Subject: Electric cylinder for our hire presses

Hello,

We hire out small pressing and positioning stations. They run on air cylinders, and more and more of our customers have no compressed air. We need an electric rod cylinder, supplied without a motor, 1,000 a year.

It must bolt to our existing ISO 15552 size 40 plates. Both ends need a 35 d11 pilot and must take four M6 screws, entering 16 mm, on a 38 mm square. The rod carries M12 x 1.25, 24 mm long, with its shoulder 30 mm ahead of the front face when retracted. Our couplings clamp a plain 8 h7 shaft, 21 mm long. The cylinders stand in lanes 65 mm wide. From front face to shaft end we have 300 mm. Fitters lift them overhead, so keep each under 2.2 kg.

Stroke is 100 mm and thrust 6,020 N, both ways. Our motors give 5.6 N m and 4,200 rpm, and their brakes hold the load. We need 0.3 m/s, stopping at 15 m/s². The rod must not turn, and axial play must stay under 0.02 mm. Up to 10 kg hangs on the rod end with the cylinder lying flat and nothing else guiding it.

Hire units get little kindness. We want 3 million cycles out and back, with full force over the last 10 mm of each push. Our people must be able to grease the cylinder without taking it off the machine, and add position switches from outside. IP40 is enough for the dry halls they work in.

We can pay about €420 each. I understand you mill, turn, grind and saw in house, and buy from foundries, plastics moulders, extruders, sheet metal shops, fastener makers and platers, so the choice of means is yours.

Regards,
Head of equipment, station hire

**Design reasoning**

**What the cylinder has to carry**

There are two load cases. One is 6,020 N along the rod, pushing or pulling. The other is 10 kg, or 98 N, hanging on the fully extended tip. The motor's 5.6 N m and 4,200 rpm are hard limits, and so is the 300 mm behind the front face.

**1. A 5 mm ball screw, because torque and speed leave little else**

At 90% efficiency a 5 mm lead needs 6,020 × 0.005 / (2π × 0.9) = 5.3 N m. At 4,200 rpm it gives 0.35 m/s.
- A 10 mm lead needs 10.6 N m.
- A 4 mm lead reaches only 0.28 m/s.
- A 16 x 4 trapezoidal screw, at about 45% efficiency, needs 8.5 N m.

The price decides for a rolled screw and against a ground one. I order it with at most 0.01 mm of axial play. A ball screw can be driven backwards by the load, which the motor's brake covers.

**2. The nut inside the piston, the screw inside the rod**

The 33 mm nut body sits within the 63 mm piston. Keys and band need the piston's length anyway, so a nut standing behind it would add its own, and 269 mm to the shaft end would become 302.

The profile's 183 mm is made up of the piston, 100 mm of stroke, 4 mm of overtravel at each end, and 6 mm at each end for spigot and buffer. A stop from 0.3 m/s at 15 m/s² takes 3.0 mm, so the overtravel covers it.

**3. Guides far apart, so that the nut carries little side load**

An acetal bush, 30 mm long, guides the rod in the front cap. An acetal band, 30 mm wide, guides the piston and lies round the nut, at the rear. With the rod out, their centres are 79 mm apart and the load hangs 161 mm ahead of the bush's centre. The band carries 98 × 161 / 79 = 200 N and the bush 298 N, which is 0.5 MPa on 20 x 30 mm. A band at the front of the piston would cut the spacing to about 50 mm and raise the bush's load to about 410 N.

**4. Two keys inside stop the rod turning**

Guide rods outside are the usual alternative. Two 12 mm rods beside a 54 mm body make 78 mm, too wide for the lane; above and below, they would block the switch holders. I use two acetal keys in keyways above and below the bore. The screw's 5.3 N m puts about 120 N on each at 22 mm radius, or some 3 MPa. Their 0.06 mm of play adds about 0.002 mm along the axis.

**5. One screw holds the cap and carries the customer's thread**

The 38 mm square falls where the body screws have to go. Separate mounting threads would need room that the 42 mm bore and the 54 mm body don't leave. Each cap screw therefore has a long head with an M6 thread inside. Its hexagon socket takes the first 4 mm, which leaves 12 mm of thread, two diameters. In a push each screw carries 1,505 N, or 75 MPa on M6.

**6. One bearing takes thrust both ways**

A double-row angular contact bearing, 10 x 34 x 20, sits in the rear cap. A bearing 42 mm across would leave under 0.4 mm of wall to the screw counterbores; this one leaves 4.4 mm. A ring nut clamps the outer ring. A self-locking nut, reached from the motor's side, clamps the inner one, so cap and bearing come off together.

**7. A rod that is thickened only at the piston**

The screw's lands measure 15.2 mm, so the rod is 20 mm outside and 16 mm inside, in stainless 304. An M20 x 1 thread cut straight into that wall would leave about 76 mm². A thicker end with M22 x 1 leaves 132 mm² in its relief, or 46 MPa.

At the front the rod end screws in, and the tube's relief there has 83 mm², or 72 MPa on the thread alone. A notch multiplies that, so a bonded pilot behind the thread shares the pull.

**8. Grease, air and switches**

- **Grease:** with the rod at mid stroke, the nipple lines up with a hole in the band and a passage in the piston that leads to the nut. The nipple stands only 3 mm out.
- **Air:** the rod displaces 31 cm³ a stroke. Four channels in the profile carry air past the piston, and a filtered vent lets it out.
- **Switches:** two magnets in the piston work switches that clip over the profile's corner beads.
- **Cables and hoses:** none. Motor, encoder and brake are the customer's.

**Making, at 1,000 a year**

- **Profile:** extruded 6063. The die gives channels, beads and screw cores for nothing. One broach then sizes bore and keyways together. Neither the shop nor the listed suppliers broach, so a source has to be found. A steel body of the same 1,150 mm² section would add about 1.1 kg and break the mass limit.
- **Caps:** 6061 square bar, turned and milled, then anodised. The rear cap's spigot, thread and bearing seat are turned in one chucking, which keeps screw and bore in line.
- **Piston:** turned 6061, with milled key pockets and side holes drilled in a jig.
- **Rod:** heavy drawn tube, turned true to its bore, threaded, ground and polished. The rod end is turned from 303.
- **Bush, band and tip support:** turned acetal. The keys are milled acetal.
- **Buffers:** moulded TPU with a bead that snaps in.
- **Cap screws:** cold headed, thread rolled, tapped, hardened to 8.8 and zinc plated.
- **Ring nut and spacer:** turned C45. The spacer's faces are ground.
- **Bought:** ball screw with nut, bearing, locknut, rod seal, magnets, nipple, vent, clip, set screw and rod nut.

**Assembly**

1. Fit keys, magnets and band to the piston. Screw it on the ball nut with 40 N m.
2. Fit the set screw in whichever of its two holes shows only steel. On a plastic ball return it would jam the balls.
3. Fit tip support and clip, then rod tube and rod end with 20 N m and thread locker.
4. Put the spacer on the screw. On the bench, fit bearing, ring nut and buffer to the rear cap.
5. Slide the cap on and tighten the locknut through the pilot.
6. Slide the profile over the piston and fit the rear screws.
7. Fit the front cap with its bush and buffer. Run the stroke once, then tighten all eight screws to 8 N m.
8. Push in the rod seal from outside, then fit nipple, vent and rod nut.

For service, the seal comes out at the front once the tool and rod nut are off.

**Check against the brief**

- **Mounting faces, rod thread and shaft:** met: 34.85 mm pilots, M6 on 38 mm, M12 x 1.25 x 24 with its shoulder at 30 mm, shaft 8 h7 x 21. Mounting screws must enter well past the 4 mm socket, and the rod's 24 mm include a 3.5 mm thread relief.
- **Stroke:** met, 100 mm.
- **Speed and stop:** met; the stop asked for takes 3.0 mm of the 4 mm overtravel. At the full 0.35 m/s it would take 4.1 mm, so the drive must then brake harder.
- **Thrust 6,020 N:** to be tested. Rod and screws have static margin by calculation: the rod's weakest section, the 10.2 mm relief of its M12 thread, sees 74 MPa against about 200 MPa yield; the bearing's axial rating must be confirmed with its supplier.
- **Torque 5.6 N m:** to be tested. Only 0.3 N m is left for seal, bearing and guides, whose drag must be summed before release.
- **Axial play 0.02 mm:** met when new, about 0.012 mm from nut and keys. Whether it stays under the limit depends on their wear, still to be worked out.
- **Rod must not turn:** met, apart from the keys' play of about 0.16°.
- **10 kg on the tip:** to be tested. Pressures are low, but 0.5 MPa at 0.3 m/s makes 0.15 MPa·m/s, above the roughly 0.1 that plain acetal stands dry, so the bush needs lasting grease or a self-lubricating grade. The tip will sag within the guides' play.
- **Length:** met, 269 mm of 300 mm.
- **Lane:** met for the bare cylinder, 57 mm over the nipple; switch holders must fit in the rest.
- **Mass:** met, about 1.95 kg against 2.2 kg.
- **3 million cycles:** to be tested. Full force acts over 30 km, and the screw's rated life is (13,000 / 6,020)³ × 5 = 50 km. The bearing's life, wear of the acetal guides and fatigue at the rod end's threads and bond are open points, to be calculated before the endurance test.
- **Greasing in place:** met only at mid stroke and with the nipple facing out of the lane. Toward a neighbour it leaves a grease gun 8 mm; the square bolt pattern lets the cylinder be turned.
- **Switches from outside:** to be tested through 6.75 mm of air and aluminium.
- **IP40:** to be tested. There are no cap gaskets. The band also covers most of the vent at the retracted end, so the air flow there must be checked by calculation, and the band notched if it chokes.
- **€420:** not costed. The rolled screw serves it, but parts and shop hours have yet to be added up.

design.py (build123d, millimetres) builds the pieces and their assembly, and ends with product, the parts list, where each made piece names the folder of its shop programs. Its other words: bodies: what moves as one, the first standing still; joins: how the copies of a body hold; joints: a tree, each at 0 in the pose drawn; flexible: thin and springy; stops: copies that meet at the end of a range; couples: gears, screws, belts and cables; order: each copy with the way it comes from, and how far; show: about six seconds of the product at work; stands: false if it is held, hung or bolted down; mounted: what a wall, door or bench holds; part_of: the larger machine; carries: the load of its use; yearly: how many are made in a year; spec: the ratings, loads, sizes and flows of such a product; tools: tool points with their payload; unit: two parts of one bought reducer or screw. Part 1 of 2:

FILE: design.py
"""Electric rod cylinder with ball screw, ISO 15552 size 40, 100 mm stroke, bare input shaft.

Round pieces are built along their own z, which lies along the product's x; their y points up
and their -x toward the side that carries the grease nipple and the vent.
"""
from math import cos, hypot, radians, sin, sqrt, tan

from build123d import *


# Ratings
STROKE = 100
OVERTRAVEL = 4  # from each end of the stroke to its buffer; stopping from 0.35 m/s at 20 m/s2 takes 3.1
EXTENSION = 50
LEAD = 5
THRUST = 6020  # N
INPUT_TORQUE = 5.6  # N m: 5.3 for the thrust, the rest for seal and guides

# Outline of caps and profile
BODY = 54
CORNER_R = 6
FLUTE_DEPTH = 1  # top and bottom are sunk between the beads that sensor holders clip over
FLUTE_BLEND_R = 8
PROFILE_INSET = 0.25
BOLT_SQUARE = 38  # ISO 15552 TG
FRONT_CAP_L, PROFILE_L, REAR_CAP_L = 30, 183, 31
LEAD_IN = 0.5
EDGE = 0.3
RELIEF_R, RELIEF_ANGLE = 0.6, 30  # thread reliefs after DIN 76

# Profile
BORE_D, KEYWAY_W, KEYWAY_TOP = 42, 8, 23.5  # H8, sized together by one broach; the bore guides the piston and centres both caps
SIZING = 0.35  # what the die leaves on each of their faces
CHANNEL_W, CHANNEL_OFFSET, CHANNEL_TOP = 5, 11, 23  # air passes the piston in these
DIE_R = 0.5  # corners of the hollow
M6, M6_CORE = 6, 5  # ISO 15552 RT
PORT_THREAD_L = 18
NIPPLE_AT, VENT_AT = 128, 198  # behind the front face
VENT_THREAD_D, VENT_PITCH = 9.728, 0.907  # G1/8
VENT_SEAT_D, VENT_HEAD_D, VENT_HEAD_H, VENT_BORE, VENT_SLOT_W = 12.5, 12, 2, 7, 1
VENT_THREAD_L, FILTER_T = 3.5, 1.5
NIPPLE_AF, NIPPLE_H, FUNNEL_D = 7, 3, 6.4  # DIN 3405 A
NIPPLE_THREAD_L = 5.5

# Both caps
PILOT_D = 35 - 0.15  # ISO 15552 B and BA: 35 d11, 34.76 to 34.92
SPIGOT_D, SPIGOT_L = BORE_D - 0.04, 4  # f7
BUFFER_D, BUFFER_BORE, BUFFER_L, BUFFER_SINK = 37, 29, 4, 2
BUFFER_BEAD_D, BUFFER_BEAD_W, BUFFER_GROOVE_D, BUFFER_GROOVE_W = 38.2, 1, 38.6, 1.1
COUNTERBORE_D = 11
BOLT_HOLE_D = 6.6

# Cap screw: its head carries the mounting thread
HEAD_D, HEAD_SINK = 10, 0.2
HEAD_L, SHANK_L = 22, 22
SOCKET_AF, SOCKET_DEPTH = 6, 4
MOUNT_THREAD_L = 16  # ISO 15552 BG
MOUNT_DRILL_L = 18

# Front cap, bush and seal
BOSS_L, BOSS_D, FRONT_PILOT_L, BOSS_EDGE, BOSS_ROOT_R = 20, 34.3, 5, 1, 0.4
SEAL_D, SEAL_L, SEAL_SINK = 28, 8, 1
SEAL_BEAD_D, SEAL_BEAD_AT, SEAL_BEAD_W = 29.5, 3, 2
SEAL_SQUEEZE = 0.5  # of the inner lip on the rod
WEB_D, WEB_L = 21, 3
BUSH_D, BUSH_BORE, BUSH_L, BUSH_GAP = 24, 20, 30, 3  # slit, so that it springs in and has room to swell
BUSH_BEAD_D, BUSH_BEAD_AT, BUSH_BEAD_W, BUSH_GROOVE_D, BUSH_PLAY = 24.8, 24, 2.6, 25.2, 0.2
HUB_ROOM_D = 28  # takes the piston's hub and the rod's flange at the end of the stroke

# Rod: each joint is drawn up on a shoulder with 20 N m and bonded, and each thread ends in a rounded relief
ROD_D = BUSH_BORE - 0.04  # f8
TUBE_BORE = 16  # as drawn; the outside is turned true to it
TIP_D, TIP_PITCH, TIP_L = 12, 1.25, 24  # ISO 15552 KK and A
TIP_RELIEF_D, TIP_RELIEF_L, TIP_EDGE = 10.2, 3.5, 0.9
SHOULDER_OUT = 30  # ISO 15552 WH
NECK_D, NECK_L, FLATS_AF, COLLAR_D, COLLAR_L = 16, 6, 13, 19.9, 4
SEAL_LEAD_ANGLE, COLLAR_LEAD_L, TUBE_LEAD_L = 20, 1.5, 0.5  # cones that lead the seal onto the collar and over the seam
PLUG_D, PLUG_PITCH, PLUG_THREAD_L, PLUG_L = 17, 0.75, 14, 32
PLUG_RELIEF_D, PLUG_RELIEF_L, PLUG_GROOVE_W = 15.8, 2.5, 3
SOCKET_BORE = PLUG_D - PLUG_PITCH  # H8
PLUG_PILOT_D = SOCKET_BORE - 0.04  # centres the collar; its bond takes most of the thrust off the tube ahead of the thread
SOCKET_RELIEF_D, SOCKET_RELIEF_L, SOCKET_RAMP_L, SOCKET_EDGE = 17.1, 2, 1.5, 0.2
FLANGE_D, FLANGE_L, FLANGE_CONE_L, CONE_R = 24.6, 3, 3, 2  # bears on the piston's hub
STUB_THREAD_D, STUB_PITCH, STUB_PILOT_L, STUB_L = 22, 1, 3, 20
STUB_D = STUB_THREAD_D - 0.04  # pilot f7, crests 6g
STUB_RELIEF_D, STUB_RELIEF_L, STUB_EDGE = 20.6, 3, 0.7
ROD_NUT_AF, ROD_NUT_H, ROD_NUT_AT = 19, 6, 8.5  # DIN 439

# Piston, measured from the face that meets the front buffer
PISTON_D, HUB_D, HUB_L, HUB_EDGE = 41, 27, 5, 0.4
NOSE_ROOM_D, NOSE_ROOM_L = 26.4, 3  # both threads run out into it
GREASE_GROOVE_D, GREASE_GROOVE_W, PASSAGE_D = 34.5, 4, 3
BAND_D = BORE_D - 0.05
BAND_T, BAND_W, BAND_LAND, BAND_GAP, BAND_HOLE_D = 1.5, 30, 2, 5, 4  # it lies round the ball nut, as far from the bush as it can
BAND_PLAY = 0.2
KEY_W = KEYWAY_W - 0.06
KEY_L, KEY_H, KEY_FLOOR, KEY_AT = 26, 6, 17.2, 15.5
KEY_POCKET_W, KEY_POCKET_L, KEY_POCKET_DEPTH = KEY_W - 0.06, KEY_L + 0.1, 2.6  # a press fit, up to where the lead-in begins
MAGNET_D, MAGNET_H, MAGNET_AT, MAGNET_FLOOR, MAGNET_POCKET_D = 5, 3, 8, 17, 5.1
KEY_ANGLES, MAGNET_ANGLES = (90, 270), (0, 180)
M4, M4_CORE, SET_SCREW_L = 4, 3.3, 4
SET_SCREW_HOLES_AT = (55, 49)  # the ball nut tightens at any angle, and one of the two always misses its return inserts

# Ball screw and nut: 13.5 kN dynamic and 27 kN static by ISO 3408-5
SCREW_D, BALL_D, BALL_CIRCLE_D = 15.2, 3.5, 16.4  # nominal size 16; as on such rolled screws, the lands lie under it
ARCH_R, ARCH_OFFSET = 0.52 * BALL_D, 0.045  # gothic arch, 45 degrees of contact
NUT_D, NUT_BODY_L, NUT_BORE = 32.5, 33, 17.2
NOSE_D, NOSE_PITCH, NOSE_L, NOSE_RELIEF_D, NOSE_RELIEF_L = 26, 1.5, 12, 23.8, 2
WIPER_D, WIPER_L, WIPER_BEAD_D = 20.5, 3, 21.3  # at the rear only: the nose lies shut in the piston
CIRCUITS, FIRST_RETURN_AT, LOADED_BALLS, BALL_STEP = 4, 3.75, 12, 27
RETURN_L, RETURN_W, RETURN_H, RETURN_SLANT = 12, 6, 6.3, 22
RETURN_BALLS, RETURN_BALL_R, RETURN_BALL_STEP = 2, 9.6, 3.9
NUT_GREASE_ANGLE = 330  # the grease hole opens between the first two circuits, where no ball runs; the piston's groove feeds it at any angle
PIN_CIRCLE_D, PIN_HOLE_D, PIN_HOLE_L = 26.5, 3.2, 4
JOURNAL_D, JOURNAL_PITCH = 10, 1  # h5
SHAFT_D, SHAFT_L = 8, 21  # h7, for a clamping coupling
TIP_JOURNAL_D, TIP_JOURNAL_L, SCREW_TIP_AT = 8, 15, 20
SUPPORT_D, SUPPORT_L, SUPPORT_PLAY = TUBE_BORE - 0.3, 12, 0.2
SUPPORT_HOLES, SUPPORT_HOLE_D, SUPPORT_HOLE_R = 3, 1.5, 6  # let air in and out of the rod
CLIP_GROOVE_D, CLIP_D, CLIP_T = 6, 12, 0.7  # DIN 6799

# Fixed bearing and rear cap: they go on and come off as one, held by the locknut from the motor's side
BEARING_D, BEARING_L, BEARING_AT = 34, 20, 6  # seat H6
INNER_RING_D, OUTER_RING_BORE = 21, 27
RACE_D, RACE_AT, BEARING_BALL_D, BEARING_BALLS = 22, 5.5, 4.5, 13
REAR_PILOT_L, ABUTMENT_D = 4, 28
RING_NUT_D, RING_NUT_PITCH, RING_NUT_L = 36, 1, 7.9
RING_SOCKET_AF, RING_NUT_BORE = 19.1, 19.3  # takes a 19 mm hexagon bit, and clears the spacer
RING_NOSE_D, RING_NOSE_BORE, RING_NOSE_L = 33.5, 27.5, 1
RING_RELIEF_D, RING_RELIEF_L, RING_THREAD_EDGE = 36.4, 2, 0.7
SPACER_D, SPACER_BORE, SPACER_L = 18, 10.1, 6
LOCKNUT_D, LOCKNUT_L, LOCKNUT_CROWN_D, LOCKNUT_CROWN_L = 18, 7.6, 13.4, 2  # slots as on KM0

# Stations along the product's x, from the front face, and sizes that follow from those above
AXIS_Z = BODY / 2
PROFILE_HALF = BODY / 2 - PROFILE_INSET
REAR_CAP_X = FRONT_CAP_L + PROFILE_L
REAR_FACE_X = REAR_CAP_X + REAR_CAP_L
BUFFER_REACH = SPIGOT_L - BUFFER_SINK + BUFFER_L
TRAVEL = STROKE + 2 * OVERTRAVEL
PISTON_L = PROFILE_L - 2 * BUFFER_REACH - TRAVEL
PISTON_X = FRONT_CAP_L + BUFFER_REACH + OVERTRAVEL + STROKE - EXTENSION
NUT_SEAT_AT = PISTON_L - NUT_BODY_L
NUT_X = PISTON_X + NUT_SEAT_AT
NOSE_ROOM_AT = NUT_SEAT_AT - NOSE_L - NOSE_ROOM_L
GREASE_AT = NIPPLE_AT - (FRONT_CAP_L + BUFFER_REACH + TRAVEL / 2)
BAND_AT = PISTON_L - BAND_LAND - BAND_W
BAND_HOLES_AT = (GREASE_AT - BAND_AT, BAND_AT + BAND_W - GREASE_AT)
BREATHER_AT = NOSE_ROOM_AT + NOSE_ROOM_L / 2
TIP_X = -(SHOULDER_OUT + EXTENSION + TIP_L)
TUBE_X = TIP_X + TIP_L + NECK_L + COLLAR_L
STUB_AT = PISTON_X - HUB_L - TUBE_X
TUBE_L = STUB_AT + STUB_L
CONE_AT = STUB_AT - FLANGE_L - FLANGE_CONE_L
SOCKET_L = PLUG_L + 1
COLLAR_LEAD_D = COLLAR_D - 2 * COLLAR_LEAD_L * tan(radians(SEAL_LEAD_ANGLE))
TUBE_LEAD_D = ROD_D - 2 * TUBE_LEAD_L * tan(radians(SEAL_LEAD_ANGLE))
BEARING_X = REAR_CAP_X + BEARING_AT
GROOVE_X = SCREW_TIP_AT + TIP_JOURNAL_L
GROOVE_L = BEARING_X - SPACER_L - GROOVE_X
JOURNAL_END = REAR_FACE_X + REAR_PILOT_L - GROOVE_X
SEAL_FLOOR = -BOSS_L + SEAL_SINK + SEAL_L
BUSH_AT = SEAL_FLOOR + WEB_L
BUSH_GROOVE = (BUSH_AT + BUSH_BEAD_AT - BUSH_PLAY, BUSH_AT + BUSH_BEAD_AT + BUSH_BEAD_W + BUSH_PLAY)
COUNTERBORE_DEPTH = HEAD_L + HEAD_SINK
WIPER_AT = NUT_BODY_L - WIPER_L
FILTER_AT = LEAD_IN - VENT_THREAD_L
BOLT_PLACES = [(sx * BOLT_SQUARE / 2, sy * BOLT_SQUARE / 2) for sx, sy in ((1, 1), (-1, 1), (-1, -1), (1, -1))]
BASE = (Align.CENTER, Align.CENTER, Align.MIN)


def half_section(*corners):
    """Half of a round piece's section from (diameter, z) corners; a third number is a chamfer, or if negative a radius."""
    with BuildSketch() as section:
        Polygon(*[(d / 2, z) for d, z, *_ in corners], align=None)
        for d, z, *size in corners:
            if size:
                (chamfer if size[0] > 0 else fillet)(section.vertices().sort_by_distance((d / 2, z))[0], abs(size[0]))
    return Plane.XZ * section.sketch


def relief_ramp(d, floor_d):
    """The length of the slope from a thread's crests down into its relief."""
    return (d - floor_d) / 2 / tan(radians(RELIEF_ANGLE))


def drill_point(d):
    """The cone that a 118 degree drill leaves under a hole's floor."""
    return half_section((0, 0), (d, 0), (0, -d / 2 * tan(radians(31))))


def side_plane(angle, radius, z):
    """A plane that looks outward at that angle round the axis; its x runs along the axis."""
    out = Vector(cos(radians(angle)), sin(radians(angle)))
    return Plane(out * radius + Vector(0, 0, z), x_dir=(0, 0, 1), z_dir=out)


def bead_points(inset=0):
    """One corner of the outline: the end of the flat side, the bead's end, the start of the sunk face."""
    half, r = BODY / 2 - inset, CORNER_R - inset
    centre = Vector(half - r, half - r)
    rise = r + FLUTE_BLEND_R - FLUTE_DEPTH
    run = sqrt((r + FLUTE_BLEND_R) ** 2 - rise**2)
    tangent = centre + Vector(-run, rise).normalized() * r
    return (half, half - r), (tangent.X, tangent.Y), (half - r - run, half - FLUTE_DEPTH)


def body_outline(inset=0):
    side, tangent, flute = bead_points(inset)
    with BuildSketch() as outline:
        with BuildLine():
            Line((side[0], 0), side)
            RadiusArc(side, tangent, -(CORNER_R - inset))
            RadiusArc(tangent, flute, FLUTE_BLEND_R)
            Line(flute, (0, flute[1]))
            mirror(about=Plane.YZ)
            mirror(about=Plane.XZ)
        make_face()
    return outline.sketch


def guideway(stock=0):
    """The bore with its two keyways."""
    with BuildSketch() as way:
        Circle(BORE_D / 2 - stock)
        RectangleRounded(KEYWAY_W - 2 * stock, 2 * (KEYWAY_TOP - stock), DIE_R)
    return way.sketch


def profile_section():
    """The extrusion as it leaves the die."""
    with BuildSketch() as hollow:
        add(guideway(SIZING))
        with GridLocations(0, 2 * CHANNEL_OFFSET, 1, 2):
            SlotOverall(2 * CHANNEL_TOP, CHANNEL_W)
        fillet([v for v in hollow.vertices() if abs(hypot(v.X, v.Y) - BORE_D / 2 + SIZING) < 0.01], DIE_R)
    with BuildSketch() as section:
        add(body_outline(PROFILE_INSET))
        add(hollow.sketch, mode=Mode.SUBTRACT)
        with Locations(*BOLT_PLACES):
            Circle(M6_CORE / 2, mode=Mode.SUBTRACT)
    return section.sketch


def make_profile():
    with BuildPart() as profile:
        extrude(profile_section(), PROFILE_L)
        extrude(guideway(), PROFILE_L, mode=Mode.SUBTRACT)
        # lead-ins for spigots, band and keys
        for end in (Plane.XY, Plane((0, 0, PROFILE_L), x_dir=(1, 0, 0), z_dir=(0, 0, -1))):
            with Locations(end):
                Cone(BORE_D / 2 + LEAD_IN, BORE_D / 2 - LEAD_IN, 2 * LEAD_IN, align=BASE, mode=Mode.SUBTRACT)
            with BuildSketch(end):
                RectangleRounded(KEYWAY_W + 2 * LEAD_IN, 2 * (KEYWAY_TOP + LEAD_IN), DIE_R + LEAD_IN)
            extrude(amount=LEAD_IN, taper=45, mode=Mode.SUBTRACT)
        with Locations(Plane.YX, Plane.XY.offset(PROFILE_L)):
            with Locations(*BOLT_PLACES):
                CounterSinkHole(M6 / 2, M6 / 2 + EDGE, PORT_THREAD_L, 90)
        with Locations(side_plane(180, PROFILE_HALF, NIPPLE_AT - FRONT_CAP_L)):
            Hole(M6 / 2, BODY / 4)
        with Locations(side_plane(180, PROFILE_HALF, VENT_AT - FRONT_CAP_L)):
            CounterBoreHole(VENT_THREAD_D / 2, VENT_SEAT_D / 2, VENT_HEAD_H, BODY / 4)
    return profile.part


def make_front_cap():
    end, bead = FRONT_CAP_L + SPIGOT_L, -BOSS_L + SEAL_SINK + SEAL_BEAD_AT
    floor, mouth = end - BUFFER_SINK, BUSH_AT + BUSH_L
    with BuildPart() as cap:
        extrude(body_outline(), FRONT_CAP_L)
        chamfer(cap.edges().group_by(Axis.Z)[0], EDGE)
        # boss and spigot
        revolve(half_section(
            (0, -BOSS_L), (BOSS_D, -BOSS_L, BOSS_EDGE), (BOSS_D, -FRONT_PILOT_L - 0.5), (PILOT_D, -FRONT_PILOT_L),
            (PILOT_D, 0, -BOSS_ROOT_R), (SPIGOT_D, 0), (SPIGOT_D, end, LEAD_IN), (0, end)), Axis.Z)
        # seal seat, web, bush seat, room for the piston's hub and buffer recess, with the grooves for the three beads
        revolve(half_section(
            (0, -BOSS_L), (SEAL_D + 2 * EDGE, -BOSS_L), (SEAL_D, -BOSS_L + EDGE), (SEAL_D, bead), (SEAL_BEAD_D, bead),
            (SEAL_BEAD_D, bead + SEAL_BEAD_W), (SEAL_D, bead + SEAL_BEAD_W), (SEAL_D, SEAL_FLOOR), (WEB_D, SEAL_FLOOR),
            (WEB_D, BUSH_AT), (BUSH_D, BUSH_AT), (BUSH_D, BUSH_GROOVE[0]), (BUSH_GROOVE_D, BUSH_GROOVE[0]),
            (BUSH_GROOVE_D, BUSH_GROOVE[1]), (BUSH_D, BUSH_GROOVE[1]), (BUSH_D, mouth, LEAD_IN), (HUB_ROOM_D, mouth), (HUB_ROOM_D, floor),
            (BUFFER_GROOVE_D, floor), (BUFFER_GROOVE_D, floor + BUFFER_GROOVE_W), (BUFFER_D, floor + BUFFER_GROOVE_W),
            (BUFFER_D, end - EDGE), (BUFFER_D + 2 * EDGE, end), (0, end)), Axis.Z, mode=Mode.SUBTRACT)
        with Locations(Plane.YX):
            with Locations(*BOLT_PLACES):
                CounterBoreHole(BOLT_HOLE_D / 2, COUNTERBORE_D / 2, COUNTERBORE_DEPTH, FRONT_CAP_L)
                CounterSinkHole(BOLT_HOLE_D / 2, COUNTERBORE_D / 2 + EDGE, HEAD_L, 90)
    return cap.part


def make_rear_cap():
    end, floor = REAR_CAP_L + REAR_PILOT_L, -SPIGOT_L + BUFFER_SINK
    with BuildPart() as cap:
        extrude(body_outline(), REAR_CAP_L)
        chamfer(cap.edges().group_by(Axis.Z)[-1], EDGE)
        # spigot, and the pilot that centres a motor adapter
        revolve(half_section(
            (0, -SPIGOT_L), (SPIGOT_D, -SPIGOT_L, LEAD_IN), (SPIGOT_D, 0), (PILOT_D, 0), (PILOT_D, end, LEAD_IN), (0, end)), Axis.Z)
        # buffer recess with its groove, ring nut thread with its relief, bearing seat and abutment
        revolve(half_section(
            (0, -SPIGOT_L), (BUFFER_D + 2 * EDGE, -SPIGOT_L), (BUFFER_D, -SPIGOT_L + EDGE), (BUFFER_D, floor - BUFFER_GROOVE_W),
            (BUFFER_GROOVE_D, floor - BUFFER_GROOVE_W), (BUFFER_GROOVE_D, floor), (RING_NUT_D, floor),
            (RING_NUT_D, BEARING_AT - RING_RELIEF_L), (RING_RELIEF_D, BEARING_AT - RING_RELIEF_L), (RING_RELIEF_D, BEARING_AT),
            (BEARING_D, BEARING_AT, LEAD_IN), (BEARING_D, BEARING_AT + BEARING_L), (ABUTMENT_D, BEARING_AT + BEARING_L),
            (ABUTMENT_D, end - EDGE), (ABUTMENT_D + 2 * EDGE, end), (0, end)), Axis.Z, mode=Mode.SUBTRACT)
        with Locations(Plane.XY.offset(REAR_CAP_L)):
            with Locations(*BOLT_PLACES):
                CounterBoreHole(BOLT_HOLE_D / 2, COUNTERBORE_D / 2, COUNTERBORE_DEPTH, REAR_CAP_L)
                CounterSinkHole(BOLT_HOLE_D / 2, COUNTERBORE_D / 2 + EDGE, HEAD_L, 90)
    return cap.part


def make_cap_screw():
    point = M6_CORE / 2 * tan(radians(31))
    with BuildPart() as screw:
        revolve(half_section(
            (0, -SHANK_L), (M6, -SHANK_L, 0.6), (M6, 0), (HEAD_D, 0, EDGE), (HEAD_D, HEAD_L, EDGE), (M6, HEAD_L),
            (M6, HEAD_L - MOUNT_THREAD_L), (M6_CORE, HEAD_L - MOUNT_THREAD_L), (M6_CORE, HEAD_L - MOUNT_DRILL_L),
            (0, HEAD_L - MOUNT_DRILL_L - point)), Axis.Z)
        with BuildSketch(Plane.XY.offset(HEAD_L)):
            RegularPolygon(SOCKET_AF / 2, 6, major_radius=False)
        extrude(amount=-SOCKET_DEPTH, mode=Mode.SUBTRACT)
    return screw.part


def make_rod_tube():
    pilot, relief = STUB_AT + STUB_PILOT_L, PLUG_THREAD_L + SOCKET_RELIEF_L
    crests = pilot + STUB_RELIEF_L
    with BuildPart() as tube:
        # running face, flange, pilot, relief and thread
        revolve(half_section(
            (TUBE_BORE, 0), (TUBE_LEAD_D, 0), (ROD_D, TUBE_LEAD_L), (ROD_D, CONE_AT, -CONE_R), (FLANGE_D, STUB_AT - FLANGE_L),
            (FLANGE_D, STUB_AT), (STUB_D, STUB_AT), (STUB_D, pilot), (STUB_RELIEF_D, pilot, -RELIEF_R),
            (STUB_RELIEF_D, crests - relief_ramp(STUB_D, STUB_RELIEF_D), -RELIEF_R), (STUB_D, crests), (STUB_D, TUBE_L, STUB_EDGE),
            (TUBE_BORE, TUBE_L, LEAD_IN)), Axis.Z)
        # socket for the rod end: thread, relief and seat for the pilot
        revolve(half_section(
            (0, 0), (PLUG_D + 2 * SOCKET_EDGE, 0), (PLUG_D, SOCKET_EDGE), (PLUG_D, PLUG_THREAD_L), (SOCKET_RELIEF_D, PLUG_THREAD_L),
            (SOCKET_RELIEF_D, relief, -RELIEF_R), (SOCKET_BORE, relief + SOCKET_RAMP_L), (SOCKET_BORE, SOCKET_L),
            (TUBE_BORE, SOCKET_L + LEAD_IN), (0, SOCKET_L + LEAD_IN)), Axis.Z, mode=Mode.SUBTRACT)
    return tube.part


def make_rod_end():
    collar = TIP_L + NECK_L
    seat = collar + COLLAR_L
    tip_relief, crests, groove = TIP_L - TIP_RELIEF_L, seat + PLUG_RELIEF_L, seat + PLUG_THREAD_L
    with BuildPart() as rod_end:
        revolve(half_section(
            (0, 0), (TIP_D, 0, TIP_EDGE), (TIP_D, tip_relief), (TIP_RELIEF_D, tip_relief + relief_ramp(TIP_D, TIP_RELIEF_D), -RELIEF_R),
            (TIP_RELIEF_D, TIP_L, -RELIEF_R), (NECK_D, TIP_L, LEAD_IN), (NECK_D, collar),
            (COLLAR_LEAD_D, collar), (COLLAR_D, collar + COLLAR_LEAD_L), (COLLAR_D, seat),
            (PLUG_RELIEF_D, seat, -RELIEF_R), (PLUG_RELIEF_D, crests - relief_ramp(PLUG_D, PLUG_RELIEF_D), -RELIEF_R), (PLUG_D, crests),
            (PLUG_D, groove, LEAD_IN), (PLUG_RELIEF_D, groove), (PLUG_RELIEF_D, groove + PLUG_GROOVE_W),
            (PLUG_PILOT_D, groove + PLUG_GROOVE_W), (PLUG_PILOT_D, seat + PLUG_L, LEAD_IN), (0, seat + PLUG_L)), Axis.Z)
        # spanner flats
        with BuildSketch(Plane.XY.offset(TIP_L)):
            with GridLocations(0, FLATS_AF + NECK_D, 1, 2):
                Rectangle(NECK_D, NECK_D)
        extrude(amount=NECK_L, mode=Mode.SUBTRACT)
    return rod_end.part


def make_piston():
    nose, band_floor = NOSE_ROOM_AT + NOSE_ROOM_L, BAND_D - 2 * BAND_T
    band_from, band_to = BAND_AT - BAND_PLAY / 2, BAND_AT + BAND_W + BAND_PLAY / 2
    groove_from, groove_to = GREASE_AT - GREASE_GROOVE_W / 2, GREASE_AT + GREASE_GROOVE_W / 2
    with BuildPart() as piston:
        revolve(half_section(
            (STUB_THREAD_D, -HUB_L, HUB_EDGE), (HUB_D, -HUB_L, LEAD_IN), (HUB_D, 0),
            (PISTON_D, 0, LEAD_IN), (PISTON_D, band_from), (band_floor, band_from), (band_floor, band_to),
            (PISTON_D, band_to), (PISTON_D, PISTON_L, LEAD_IN), (NUT_D, PISTON_L, LEAD_IN),
            (NUT_D, groove_to), (GREASE_GROOVE_D, groove_to), (GREASE_GROOVE_D, groove_from), (NUT_D, groove_from),
            (NUT_D, NUT_SEAT_AT), (NOSE_D, NUT_SEAT_AT), (NOSE_D, nose), (NOSE_ROOM_D, nose),
            (NOSE_ROOM_D, NOSE_ROOM_AT), (STUB_THREAD_D, NOSE_ROOM_AT)), Axis.Z)
        # key pockets, top and bottom, and their lead-ins
        for angle in KEY_ANGLES:
            with BuildSketch(side_plane(angle, KEY_FLOOR, KEY_AT)):
                SlotOverall(KEY_POCKET_L, KEY_POCKET_W)
            extrude(amount=KEY_POCKET_DEPTH, mode=Mode.SUBTRACT)
            with BuildSketch(side_plane(angle, KEY_FLOOR + KEY_POCKET_DEPTH, KEY_AT)):
                SlotOverall(KEY_POCKET_L, KEY_POCKET_W)
            extrude(amount=2 * LEAD_IN, taper=-45, mode=Mode.SUBTRACT)
        # a magnet under each side that takes switches
        for angle in MAGNET_ANGLES:
            with Locations(side_plane(angle, PISTON_D / 2, MAGNET_AT)):
                CounterSinkHole(MAGNET_POCKET_D / 2, MAGNET_POCKET_D / 2 + LEAD_IN, PISTON_D / 2 - MAGNET_FLOOR, 90)
            floor = side_plane(angle, MAGNET_FLOOR, MAGNET_AT)
            revolve(floor * drill_point(MAGNET_POCKET_D), Axis(floor.origin, floor.z_dir), mode=Mode.SUBTRACT)
        # grease passage, breather for the rod's inside, two holes for the one set screw
        with Locations(side_plane(180, PISTON_D / 2, GREASE_AT), side_plane(0, PISTON_D / 2, BREATHER_AT)):
            Hole(PASSAGE_D / 2, PISTON_D / 2)
        with Locations(*[side_plane(0, PISTON_D / 2, z) for z in SET_SCREW_HOLES_AT]):
            Hole(M4 / 2, PISTON_D / 2)
    return piston.part


def make_key():
    with BuildPart() as key:
        with BuildSketch():
            SlotOverall(KEY_L, KEY_W)
        extrude(amount=KEY_H)
        chamfer(key.edges().filter_by(Plane.XY), LEAD_IN)
    return key.part


def make_guide_band():
    bore = BAND_D - 2 * BAND_T
    with BuildPart() as band:
        revolve(half_section((bore, 0), (BAND_D, 0, EDGE), (BAND_D, BAND_W, EDGE), (bore, BAND_W)), Axis.Z)
        # the piston's set screw stands in the slit, which keeps the grease hole under the nipple
        with Locations(side_plane(0, BAND_D / 2, BAND_W / 2)):
            Box(2 * BAND_W, BAND_GAP, 4 * BAND_T, mode=Mode.SUBTRACT)
        # two grease holes, so that it fits either way round
        with Locations(*[side_plane(180, BAND_D / 2, z) for z in BAND_HOLES_AT]):
            Hole(BAND_HOLE_D / 2, 2 * BAND_T)
    return band.part


def make_rod_bush():
    catch = BUSH_BEAD_AT + BUSH_BEAD_W
    with BuildPart() as bush:
        # once the rod is through, the bead cannot leave its groove
        revolve(half_section(
            (BUSH_BORE, 0, EDGE), (BUSH_D, 0, LEAD_IN), (BUSH_D, BUSH_BEAD_AT), (BUSH_BEAD_D, BUSH_BEAD_AT + BUSH_BEAD_W / 2),
            (BUSH_BEAD_D, catch), (BUSH_D, catch), (BUSH_D, BUSH_L), (BUSH_BORE, BUSH_L, LEAD_IN)), Axis.Z)
        with Locations(side_plane(90, BUSH_D / 2, BUSH_L / 2)):
            Box(2 * BUSH_L, BUSH_GAP, BUSH_D / 2, mode=Mode.SUBTRACT)
    return bush.part


def make_tip_support():
    bore = TIP_JOURNAL_D  # the journal is 0.1 under it
    with BuildPart() as support:
        revolve(half_section((bore, 0, EDGE), (SUPPORT_D, 0, LEAD_IN), (SUPPORT_D, SUPPORT_L, LEAD_IN), (bore, SUPPORT_L, EDGE)), Axis.Z)
        with PolarLocations(SUPPORT_HOLE_R, SUPPORT_HOLES):
            Hole(SUPPORT_HOLE_D / 2)
    return support.part


def make_buffer():
    with BuildPart() as buffer:
        revolve(half_section(
            (BUFFER_BORE, 0), (BUFFER_BEAD_D, 0, LEAD_IN), (BUFFER_BEAD_D, BUFFER_BEAD_W), (BUFFER_D, BUFFER_BEAD_W),
            (BUFFER_D, BUFFER_L), (BUFFER_BORE, BUFFER_L)), Axis.Z)
    return buffer.part


def make_ring_nut():
    nose = RING_NUT_L - RING_NOSE_L
    with BuildPart() as nut:
        revolve(half_section(
            (RING_NUT_BORE, 0, LEAD_IN), (RING_NUT_D, 0, RING_THREAD_EDGE), (RING_NUT_D, nose, RING_THREAD_EDGE), (RING_NOSE_D, nose),
            (RING_NOSE_D, RING_NUT_L), (RING_NOSE_BORE, RING_NUT_L), (RING_NOSE_BORE, nose), (RING_NUT_BORE, nose)), Axis.Z)
        with BuildSketch():
            RegularPolygon(RING_SOCKET_AF / 2, 6, major_radius=False)
        extrude(amount=RING_NUT_L, mode=Mode.SUBTRACT)
    return nut.part


def make_spacer():
    with BuildPart() as spacer:
        revolve(half_section(
            (SPACER_BORE, 0, EDGE), (SPACER_D, 0, EDGE), (SPACER_D, SPACER_L, EDGE), (SPACER_BORE, SPACER_L, EDGE)), Axis.Z)
    return spacer.part


# Bought parts


def ball_track(side):
    """One right-handed turn of the gothic arch track, starting on +x at z = 0; side is 1 in the screw, -1 in the nut."""
    centre = BALL_CIRCLE_D / 2 + side * ARCH_OFFSET
    with BuildSketch(Plane.XZ) as arch:
        with Locations((centre, ARCH_OFFSET)):
            Circle(ARCH_R)
        with Locations((centre, -ARCH_OFFSET)):
            Circle(ARCH_R, mode=Mode.INTERSECT)
    return Solid.sweep(arch.sketch.face(), Wire(Edge.make_helix(LEAD, LEAD, BALL_CIRCLE_D / 2)), is_frenet=True)


def make_ball_screw():
    clip = -SUPPORT_L - SUPPORT_PLAY
    tip_d, track = TIP_JOURNAL_D - 0.1, ball_track(1)
    with BuildPart() as screw:
        Cylinder(SCREW_D / 2, GROOVE_L, align=BASE, rotation=(0, 0, 90))
        for turn in range(-1, int(GROOVE_L / LEAD) + 1):
            with Locations((0, 0, turn * LEAD + (NUT_X - GROOVE_X) % LEAD)):
                add(track, mode=Mode.SUBTRACT)
        # tip journal with the clip's groove
        revolve(half_section(
            (0, -TIP_JOURNAL_L), (tip_d, -TIP_JOURNAL_L, LEAD_IN), (tip_d, clip - CLIP_T - 0.05), (CLIP_GROOVE_D, clip - CLIP_T - 0.05),
            (CLIP_GROOVE_D, clip), (tip_d, clip), (tip_d, 0), (0, 0)), Axis.Z)
        # bearing journal, locknut thread and input shaft
        revolve(half_section(
            (0, GROOVE_L), (JOURNAL_D, GROOVE_L), (JOURNAL_D, JOURNAL_END, LEAD_IN), (SHAFT_D, JOURNAL_END),
            (SHAFT_D, JOURNAL_END + SHAFT_L, LEAD_IN), (0, JOURNAL_END + SHAFT_L)), Axis.Z)
    return screw.part


def return_plane(circuit):
    """Where a circuit's balls cross the land of the screw; x runs along their way."""
    turns = FIRST_RETURN_AT / LEAD + circuit * (1 + 1 / CIRCUITS)
    return Location(side_plane(360 * turns, 0, (turns + 0.5) * LEAD)) * Rot(0, 0, 90 - RETURN_SLANT)


def ball_places():
    places = []
    for circuit in range(CIRCUITS):
        middle = 360 * (FIRST_RETURN_AT / LEAD + circuit * (1 + 1 / CIRCUITS) + 0.5)
        for k in range(LOADED_BALLS):
            angle = middle + (k - (LOADED_BALLS - 1) / 2) * BALL_STEP
            places.append(Rot(0, 0, angle) * Pos(BALL_CIRCLE_D / 2, 0, LEAD * angle / 360))
        places += [return_plane(circuit) * Pos((k - (RETURN_BALLS - 1) / 2) * RETURN_BALL_STEP, 0, RETURN_BALL_R) for k in range(RETURN_BALLS)]
    return places


def wiper_section():
    bore = SCREW_D + 0.2
    return half_section(
        (bore, 0), (WIPER_D, 0), (WIPER_D, 1), (WIPER_BEAD_D, 1), (WIPER_BEAD_D, WIPER_L - 1), (WIPER_D, WIPER_L - 1),
        (WIPER_D, WIPER_L), (bore, WIPER_L))


def make_ball_nut():
    body_d, track = NUT_D - 0.02, ball_track(-1)
    with BuildPart() as nut:
        revolve(half_section(
            (NUT_BORE, -NOSE_L), (NOSE_D, -NOSE_L, 1), (NOSE_D, -NOSE_RELIEF_L, 1), (NOSE_RELIEF_D, -NOSE_RELIEF_L),
            (NOSE_RELIEF_D, 0, -RELIEF_R), (body_d, 0, LEAD_IN), (body_d, NUT_BODY_L, LEAD_IN), (NUT_BORE, NUT_BODY_L)), Axis.Z)
        # groove that holds the wiper
        revolve(Pos(0, 0, WIPER_AT) * wiper_section(), Axis.Z, mode=Mode.SUBTRACT)
        for turn in range(-4, int(NUT_BODY_L / LEAD) + 1):
            with Locations(Pos(0, 0, (turn + 0.25) * LEAD) * Rot(0, 0, 90)):
                add(track, mode=Mode.SUBTRACT)
        with BuildSketch(*[Plane(return_plane(k)) for k in range(CIRCUITS)]):
            SlotOverall(RETURN_L, RETURN_W)
        extrude(amount=NUT_D, mode=Mode.SUBTRACT)
        # grease hole, and holes for the pins that hold it while the piston is screwed on
        with Locations(side_plane(NUT_GREASE_ANGLE, NUT_D / 2, GREASE_AT - NUT_SEAT_AT)):
            Hole(1, NUT_D / 2)
        with Locations(Plane.XY.offset(NUT_BODY_L)):
            with PolarLocations(PIN_CIRCLE_D / 2, 2, start_angle=90):
                Hole(PIN_HOLE_D / 2, PIN_HOLE_L)
    return nut.part


def make_return_insert():
    with BuildPart() as insert:
        with BuildSketch(Plane.XY.offset(NUT_BORE / 2)):
            SlotOverall(RETURN_L, RETURN_W)
        extrude(amount=RETURN_H)
        with Locations((0, 0, RETURN_BALL_R)):
            Cylinder(BALL_D / 2 + 0.05, 2 * RETURN_L, rotation=(0, 90, 0), mode=Mode.SUBTRACT)
    return insert.part


def make_nut_wiper():
    with BuildPart() as wiper:
        revolve(wiper_section(), Axis.Z)
    return wiper.part


def make_ball():
    with BuildPart() as ball:
        Sphere(BALL_D / 2)
    return ball.part


def make_bearing_outer_ring():
    rib = RACE_D + 1
    with BuildPart() as ring:
        revolve(half_section(
            (OUTER_RING_BORE, 0), (BEARING_D, 0, LEAD_IN), (BEARING_D, BEARING_L, LEAD_IN), (OUTER_RING_BORE, BEARING_L),
            (OUTER_RING_BORE, BEARING_L - RACE_AT), (rib, BEARING_L - RACE_AT), (rib, RACE_AT), (OUTER_RING_BORE, RACE_AT)), Axis.Z)
        with Locations((0, 0, RACE_AT), (0, 0, BEARING_L - RACE_AT)):
            Torus(RACE_D / 2, BEARING_BALL_D / 2 + 0.05, mode=Mode.SUBTRACT)
    return ring.part


def make_bearing_inner_ring():
    waist = RACE_D - BEARING_BALL_D - 0.5
    with BuildPart() as ring:
        revolve(half_section(
            (JOURNAL_D, 0, EDGE), (INNER_RING_D, 0), (INNER_RING_D, RACE_AT), (waist, RACE_AT), (waist, BEARING_L - RACE_AT),
            (INNER_RING_D, BEARING_L - RACE_AT), (INNER_RING_D, BEARING_L), (JOURNAL_D, BEARING_L, EDGE)), Axis.Z)
        with Locations((0, 0, RACE_AT), (0, 0, BEARING_L - RACE_AT)):
            Torus(RACE_D / 2, BEARING_BALL_D / 2 + 0.05, mode=Mode.SUBTRACT)
    return ring.part


def make_bearing_ball_row():
    with BuildPart() as row:
        revolve(half_section((RACE_D - 3, 0.8), (RACE_D - 1, 0.8), (RACE_D - 1, 3.5), (RACE_D - 3, 3.5)), Axis.Z)
        with PolarLocations(RACE_D / 2, BEARING_BALLS):
            Sphere(BEARING_BALL_D / 2)
    return row.part


def make_bearing_seal():
    with BuildPart() as seal:
        revolve(half_section((INNER_RING_D + 0.1, 0.5), (OUTER_RING_BORE, 0.5), (OUTER_RING_BORE, 2), (INNER_RING_D + 0.1, 1.2)), Axis.Z)
    return seal.part


def make_locknut():
    crown = LOCKNUT_L - LOCKNUT_CROWN_L
    with BuildPart() as nut:
        # the crown holds the ring that locks it on the thread
        revolve(half_section(
            (JOURNAL_D, 0), (LOCKNUT_D, 0, LEAD_IN), (LOCKNUT_D, crown, LEAD_IN), (LOCKNUT_CROWN_D, crown),
            (LOCKNUT_CROWN_D, LOCKNUT_L, LEAD_IN), (JOURNAL_D, LOCKNUT_L)), Axis.Z)
        # slots for a lock nut socket
        with BuildSketch():
            with PolarLocations(LOCKNUT_D / 2, 4, start_angle=45):
                Rectangle(4, 3)
        extrude(amount=crown, mode=Mode.SUBTRACT)
    return nut.part


def make_rod_seal():
    bead, lip = SEAL_BEAD_AT + SEAL_BEAD_W, ROD_D - 2 * SEAL_SQUEEZE
    with BuildPart() as seal:
        # wiping lip, retaining bead, sealing lip
        revolve(half_section(
            (ROD_D, -0.5), (21.2, -0.5), (24, 1.2), (25.5, 1.2), (26, 0), (SEAL_D, 0), (SEAL_D, SEAL_BEAD_AT), (SEAL_BEAD_D, SEAL_BEAD_AT),
            (SEAL_BEAD_D, bead - 1), (SEAL_D, bead), (SEAL_D, SEAL_L), (25.5, SEAL_L), (24, bead), (22, SEAL_L - 0.5),
            (lip, SEAL_L - 0.5), (lip, SEAL_L - 1), (21, 4), (21, 2), (ROD_D, 0.5)), Axis.Z)
    return seal.part


def make_rod_nut():
    with BuildPart() as nut:
        with BuildSketch():
            RegularPolygon(ROD_NUT_AF / 2, 6, major_radius=False)
            Circle(TIP_D / 2, mode=Mode.SUBTRACT)
        extrude(amount=ROD_NUT_H)
        revolve(half_section(
            (0, 0), (ROD_NUT_AF - 0.4, 0), (ROD_NUT_AF + 3.6, 1.15), (ROD_NUT_AF + 3.6, ROD_NUT_H - 1.15),
            (ROD_NUT_AF - 0.4, ROD_NUT_H), (0, ROD_NUT_H)), Axis.Z, mode=Mode.INTERSECT)
    return nut.part


def make_grease_nipple():
    rim = NIPPLE_AF - 0.1
    with BuildPart() as nipple:
        with BuildSketch():
            RegularPolygon(NIPPLE_AF / 2, 6, major_radius=False)
        extrude(amount=NIPPLE_H / 2)
        revolve(half_section(
            (0, -NIPPLE_THREAD_L), (M6, -NIPPLE_THREAD_L, LEAD_IN), (M6, 0), (rim, 0), (rim, NIPPLE_H), (0, NIPPLE_H)), Axis.Z)
        # funnel and grease way
        revolve(half_section(
            (0, NIPPLE_H), (FUNNEL_D, NIPPLE_H), (1.5, 1.4), (1.5, 0.5), (2.5, 0), (2.5, -NIPPLE_THREAD_L),
            (0, -NIPPLE_THREAD_L)), Axis.Z, mode=Mode.SUBTRACT)
    return nipple.part


def make_vent_plug():
    with BuildPart() as plug:
        revolve(half_section(
            (VENT_BORE - 1, -VENT_THREAD_L), (VENT_THREAD_D, -VENT_THREAD_L, LEAD_IN), (VENT_THREAD_D, 0), (VENT_HEAD_D, 0),
            (VENT_HEAD_D, VENT_HEAD_H, 0.2), (VENT_BORE, VENT_HEAD_H), (VENT_BORE, FILTER_AT), (VENT_BORE - 1, FILTER_AT)), Axis.Z)
        with Locations((0, 0, VENT_HEAD_H)):
            Box(VENT_SEAT_D, VENT_SLOT_W, VENT_HEAD_H, mode=Mode.SUBTRACT)
    return plug.part


def make_vent_filter():
    with BuildPart() as disc:
        Cylinder(VENT_BORE / 2, FILTER_T, align=BASE)
        with HexLocations(0.7, 3, 3):  # the pores of the sintered bronze
            Hole(0.3)
    return disc.part


def make_set_screw():
    with BuildPart() as screw:
        revolve(half_section((0, 0), (M4, 0), (M4, -SET_SCREW_L, 0.45), (0, -SET_SCREW_L)), Axis.Z)
        with BuildSketch():
            RegularPolygon(1, 6, major_radius=False)
        extrude(amount=-1.6, mode=Mode.SUBTRACT)
    return screw.part


def make_magnet():
    with BuildPart() as magnet:
        Cylinder(MAGNET_D / 2, MAGNET_H, align=BASE)
        chamfer(magnet.edges().filter_by(GeomType.CIRCLE), 0.2)
    return magnet.part


def make_clip():
    with BuildPart() as clip:
        with BuildSketch():
            Circle(CLIP_D / 2)
            Circle(CLIP_GROOVE_D / 2, mode=Mode.SUBTRACT)
            with Locations((CLIP_D / 2, 0)):
                Rectangle(CLIP_D, 5.3, mode=Mode.SUBTRACT)
        extrude(amount=CLIP_T)
    return clip.part


def at(x):
    """On the centreline, z toward the input shaft."""
    return Pos(x, 0, AXIS_Z) * Location(Plane.YZ)


def reversed_at(x):
    return at(x) * Rot(0, 180, 0)


def radial(x, angle, radius):
    return at(x) * Location(side_plane(angle, radius, 0))

if __name__ == "__main__":
    cap_screw, buffer, key, magnet, ball = make_cap_screw(), make_buffer(), make_key(), make_magnet(), make_ball()
    insert, ball_row, bearing_seal = make_return_insert(), make_bearing_ball_row(), make_bearing_seal()
    locknut_x = BEARING_X + BEARING_L
    support_x = GROOVE_X - SUPPORT_L - SUPPORT_PLAY / 2
    assembly = Compound(children=[
        at(FRONT_CAP_L) * make_profile(),  # Profile-1
        at(0) * make_front_cap(),  # Front cap-1
        at(REAR_CAP_X) * make_rear_cap(),  # Rear cap-1
        *[reversed_at(COUNTERBORE_DEPTH) * Pos(*p) * cap_screw for p in BOLT_PLACES],  # Cap screw
        *[at(REAR_FACE_X - COUNTERBORE_DEPTH) * Pos(*p) * cap_screw for p in BOLT_PLACES],  # Cap screw
        at(BUSH_AT) * make_rod_bush(),  # Rod bush-1
        at(SEAL_FLOOR - SEAL_L) * make_rod_seal(),  # Rod seal-1
        at(FRONT_CAP_L + BUFFER_REACH - BUFFER_L) * buffer,  # Buffer-1
        reversed_at(REAR_CAP_X - BUFFER_REACH + BUFFER_L) * buffer,  # Buffer-2
        radial(NIPPLE_AT, 180, PROFILE_HALF) * make_grease_nipple(),  # Grease nipple-1
        radial(VENT_AT, 180, PROFILE_HALF - VENT_HEAD_H) * make_vent_plug(),  # Vent plug-1
        radial(VENT_AT, 180, PROFILE_HALF - VENT_HEAD_H + FILTER_AT) * make_vent_filter(),  # Vent filter-1
        at(BEARING_X) * make_bearing_outer_ring(),  # Bearing outer ring-1
        at(BEARING_X) * bearing_seal,  # Bearing seal-1
        reversed_at(locknut_x) * bearing_seal,  # Bearing seal-2
        at(BEARING_X - RING_NUT_L) * make_ring_nut(),  # Ring nut-1
        at(GROOVE_X) * make_ball_screw(),  # Ball screw-1
        at(BEARING_X - SPACER_L) * make_spacer(),  # Spacer-1
        at(BEARING_X) * make_bearing_inner_ring(),  # Bearing inner ring-1
        at(BEARING_X + RACE_AT) * ball_row,  # Bearing ball row-1
        reversed_at(locknut_x - RACE_AT) * ball_row,  # Bearing ball row-2
        at(locknut_x) * make_locknut(),  # Locknut-1
        at(support_x) * make_tip_support(),  # Tip support-1
        at(support_x - SUPPORT_PLAY / 2 - CLIP_T) * make_clip(),  # Tip clip-1
        at(NUT_X) * make_ball_nut(),  # Ball nut-1
        *[at(NUT_X) * place * ball for place in ball_places()],  # Ball
        *[at(NUT_X) * return_plane(k) * insert for k in range(CIRCUITS)],  # Return insert
        at(NUT_X + WIPER_AT) * make_nut_wiper(),  # Nut wiper-1
        at(PISTON_X) * make_piston(),  # Piston-1
        radial(PISTON_X + SET_SCREW_HOLES_AT[0], 0, NUT_D / 2 + SET_SCREW_L) * make_set_screw(),  # Piston set screw-1
        *[radial(PISTON_X + KEY_AT, a, KEY_FLOOR) * key for a in KEY_ANGLES],  # Key
        *[radial(PISTON_X + MAGNET_AT, a, MAGNET_FLOOR) * magnet for a in MAGNET_ANGLES],  # Magnet
        at(PISTON_X + BAND_AT) * make_guide_band(),  # Guide band-1
        at(TUBE_X) * make_rod_tube(),  # Rod tube-1
        at(TIP_X) * make_rod_end(),  # Rod end-1
        at(TIP_X + ROD_NUT_AT) * make_rod_nut(),  # Rod nut-1
    ])


def thread(male, d, pitch, start, end):
    """A thread on the piece's own axis."""
    return {"male": male, "d": d, "pitch": pitch, "from": [0, 0, start], "to": [0, 0, end]}


def copies(name, count):
    return [f"{name}-{k + 1}" for k in range(count)]


BALL_SCREW = ("ball screw 16 x 5, rolled, class 7, with machined ends and screw-in nut 32.5 x 45, nose M26 x 1.5, "
              "4 circuits of 3.5 mm balls, 13 kN dynamic, axial play 0.01 at most")
BEARING = "double-row angular contact ball bearing ZKLN1034-2RS, 10 x 34 x 20"
VENT = "flush slotted vent plug G1/8, brass, with sintered filter"
BALLS = copies("Ball", CIRCUITS * (LOADED_BALLS + RETURN_BALLS))
NUT_PARTS = ["Ball nut-1", *BALLS, *copies("Return insert", CIRCUITS), "Nut wiper-1"]
KEYS, MAGNETS = copies("Key", len(KEY_ANGLES)), copies("Magnet", len(MAGNET_ANGLES))
BEARING_INNER = ["Bearing inner ring-1", *copies("Bearing ball row", 2)]
BEARING_OUTER = ["Bearing outer ring-1", *copies("Bearing seal", 2)]
FORWARD, REARWARD, PORT_SIDE, FAR_SIDE, UP, DOWN = [-1, 0, 0], [1, 0, 0], [0, -1, 0], [0, 1, 0], [0, 0, 1], [0, 0, -1]
DEGREES_PER_MM = 360 / LEAD
REAR_STOP, FRONT_STOP = -EXTENSION - OVERTRAVEL, STROKE - EXTENSION + OVERTRAVEL

# Electrics: none. The cylinder is sold as a bare axis; motor, encoder and brake bolt to the rear cap,
# and the piston's magnets work switches that clip to the outside of the profile.
product = {
    "name": "Electric rod cylinder, ISO 15552 size 40, ball screw 16 x 5, 100 mm stroke, bare axis without motor",
    "yearly": 1000,
    "pieces": {
        "Profile": {"folder": "profile", "material": "aluminium 6063-T6", "finish": "anodised aluminium"},
        "Front cap": {"folder": "front_cap", "material": "aluminium 6061-T6", "finish": "anodised aluminium"},
        "Rear cap": {"folder": "rear_cap", "material": "aluminium 6061-T6", "finish": "anodised aluminium",
                     "threads": [thread(False, RING_NUT_D, RING_NUT_PITCH, BUFFER_SINK - SPIGOT_L, BEARING_AT - RING_RELIEF_L)]},
        "Cap screw": {"folder": "cap_screw", "material": "bolt steel 23MnB4", "finish": "zinc steel",
                      "threads": [thread(True, M6, 1, -SHANK_L, -1.5)]},
        "Rod tube": {"folder": "rod_tube", "material": "stainless steel 304", "finish": "polished stainless steel",
                     "threads": [thread(False, PLUG_D, PLUG_PITCH, 0, PLUG_THREAD_L),
                                 thread(True, STUB_THREAD_D, STUB_PITCH, STUB_AT + STUB_PILOT_L + STUB_RELIEF_L, TUBE_L)]},
        "Rod end": {"folder": "rod_end", "material": "stainless steel 303", "finish": "stainless steel",
                    "threads": [thread(True, TIP_D, TIP_PITCH, 0, TIP_L - TIP_RELIEF_L),
                                thread(True, PLUG_D, PLUG_PITCH, TUBE_X - TIP_X + PLUG_RELIEF_L, TUBE_X - TIP_X + PLUG_THREAD_L)]},
        "Piston": {"folder": "piston", "material": "aluminium 6061-T6", "finish": "aluminium",
                   "threads": [thread(False, STUB_THREAD_D, STUB_PITCH, STUB_PILOT_L - HUB_L, NOSE_ROOM_AT)]},
        "Key": {"folder": "key", "material": "acetal (POM)", "finish": "white plastic"},
        "Guide band": {"folder": "guide_band", "material": "acetal (POM)", "finish": "black plastic", "flexible": True},
        "Rod bush": {"folder": "rod_bush", "material": "acetal (POM)", "finish": "white plastic"},
        "Tip support": {"folder": "tip_support", "material": "acetal (POM)", "finish": "white plastic"},
        "Buffer": {"folder": "buffer", "material": "TPU", "finish": "#c9a23a plastic"},
        "Ring nut": {"folder": "ring_nut", "material": "steel C45", "finish": "blackened steel",
                     "threads": [thread(True, RING_NUT_D, RING_NUT_PITCH, 0, RING_NUT_L - RING_NOSE_L)]},
        "Spacer": {"folder": "spacer", "material": "steel C45", "finish": "blackened steel"},
        "Ball screw": {"bought": BALL_SCREW, "material": "steel", "finish": "steel", "grams": 254,
                       "threads": [thread(True, JOURNAL_D, JOURNAL_PITCH, GROOVE_L + SPACER_L + BEARING_L - 1, JOURNAL_END)]},
        "Ball nut": {"bought": BALL_SCREW, "material": "steel", "finish": "steel", "grams": 150,
                     "threads": [thread(True, NOSE_D, NOSE_PITCH, -NOSE_L, -NOSE_RELIEF_L)]},
        "Ball": {"bought": BALL_SCREW, "material": "steel", "finish": "chrome", "grams": 0.18},
        "Return insert": {"bought": BALL_SCREW, "material": "PA6", "finish": "#c0281e plastic", "grams": 0.4},
        "Nut wiper": {"bought": BALL_SCREW, "material": "PA6", "finish": "white plastic", "grams": 0.5},
        "Bearing outer ring": {"bought": BEARING, "material": "steel", "finish": "steel", "grams": 58},
        "Bearing inner ring": {"bought": BEARING, "material": "steel", "finish": "steel", "grams": 31},
        "Bearing ball row": {"bought": BEARING, "material": "steel", "finish": "chrome", "grams": 5},
        "Bearing seal": {"bought": BEARING, "material": "rubber NBR", "finish": "black rubber", "grams": 0.5},
        "Locknut": {"bought": "self-locking slotted bearing nut GUK M10 x 1, 18 x 7.6", "material": "steel", "finish": "zinc steel", "grams": 8,
                    "threads": [thread(False, JOURNAL_D, JOURNAL_PITCH, 0, LOCKNUT_L)]},
        "Piston set screw": {"bought": "ISO4026 M4x4"},
        "Tip clip": {"bought": "DIN6799 6"},
        "Magnet": {"bought": "MAGNET 5x3"},
        "Rod nut": {"bought": "thin hexagon nut DIN 439 M12 x 1.25, 19 across flats", "material": "steel", "finish": "zinc steel", "grams": 9,
                    "threads": [thread(False, TIP_D, TIP_PITCH, 0, ROD_NUT_H)]},
        "Rod seal": {"bought": "rod seal and wiper 20 x 28 x 8, polyurethane", "material": "TPU", "finish": "#0f6b66 plastic", "grams": 2},
        "Grease nipple": {"bought": "funnel grease nipple DIN 3405 A M6, thread 5.5 long", "material": "steel", "finish": "zinc steel", "grams": 2,
                          "threads": [thread(True, M6, 1, 0, -NIPPLE_THREAD_L)]},
        "Vent plug": {"bought": VENT, "material": "brass", "finish": "brass", "grams": 2.5,
                      "threads": [thread(True, VENT_THREAD_D, VENT_PITCH, 0, -VENT_THREAD_L)]},
        "Vent filter": {"bought": VENT, "material": "sintered bronze", "finish": "#241812 sintered bronze", "grams": 0.3},
    },
    "bodies": {
        "housing": ["Profile-1", "Front cap-1", "Rear cap-1", *BEARING_OUTER],
        "screw": ["Ball screw-1", "Spacer-1", *BEARING_INNER, "Locknut-1", "Tip support-1", "Tip clip-1"],
        "rod": [*NUT_PARTS, "Piston-1", "Piston set screw-1", *KEYS, *MAGNETS, "Guide band-1", "Rod tube-1", "Rod end-1", "Rod nut-1"],
    },
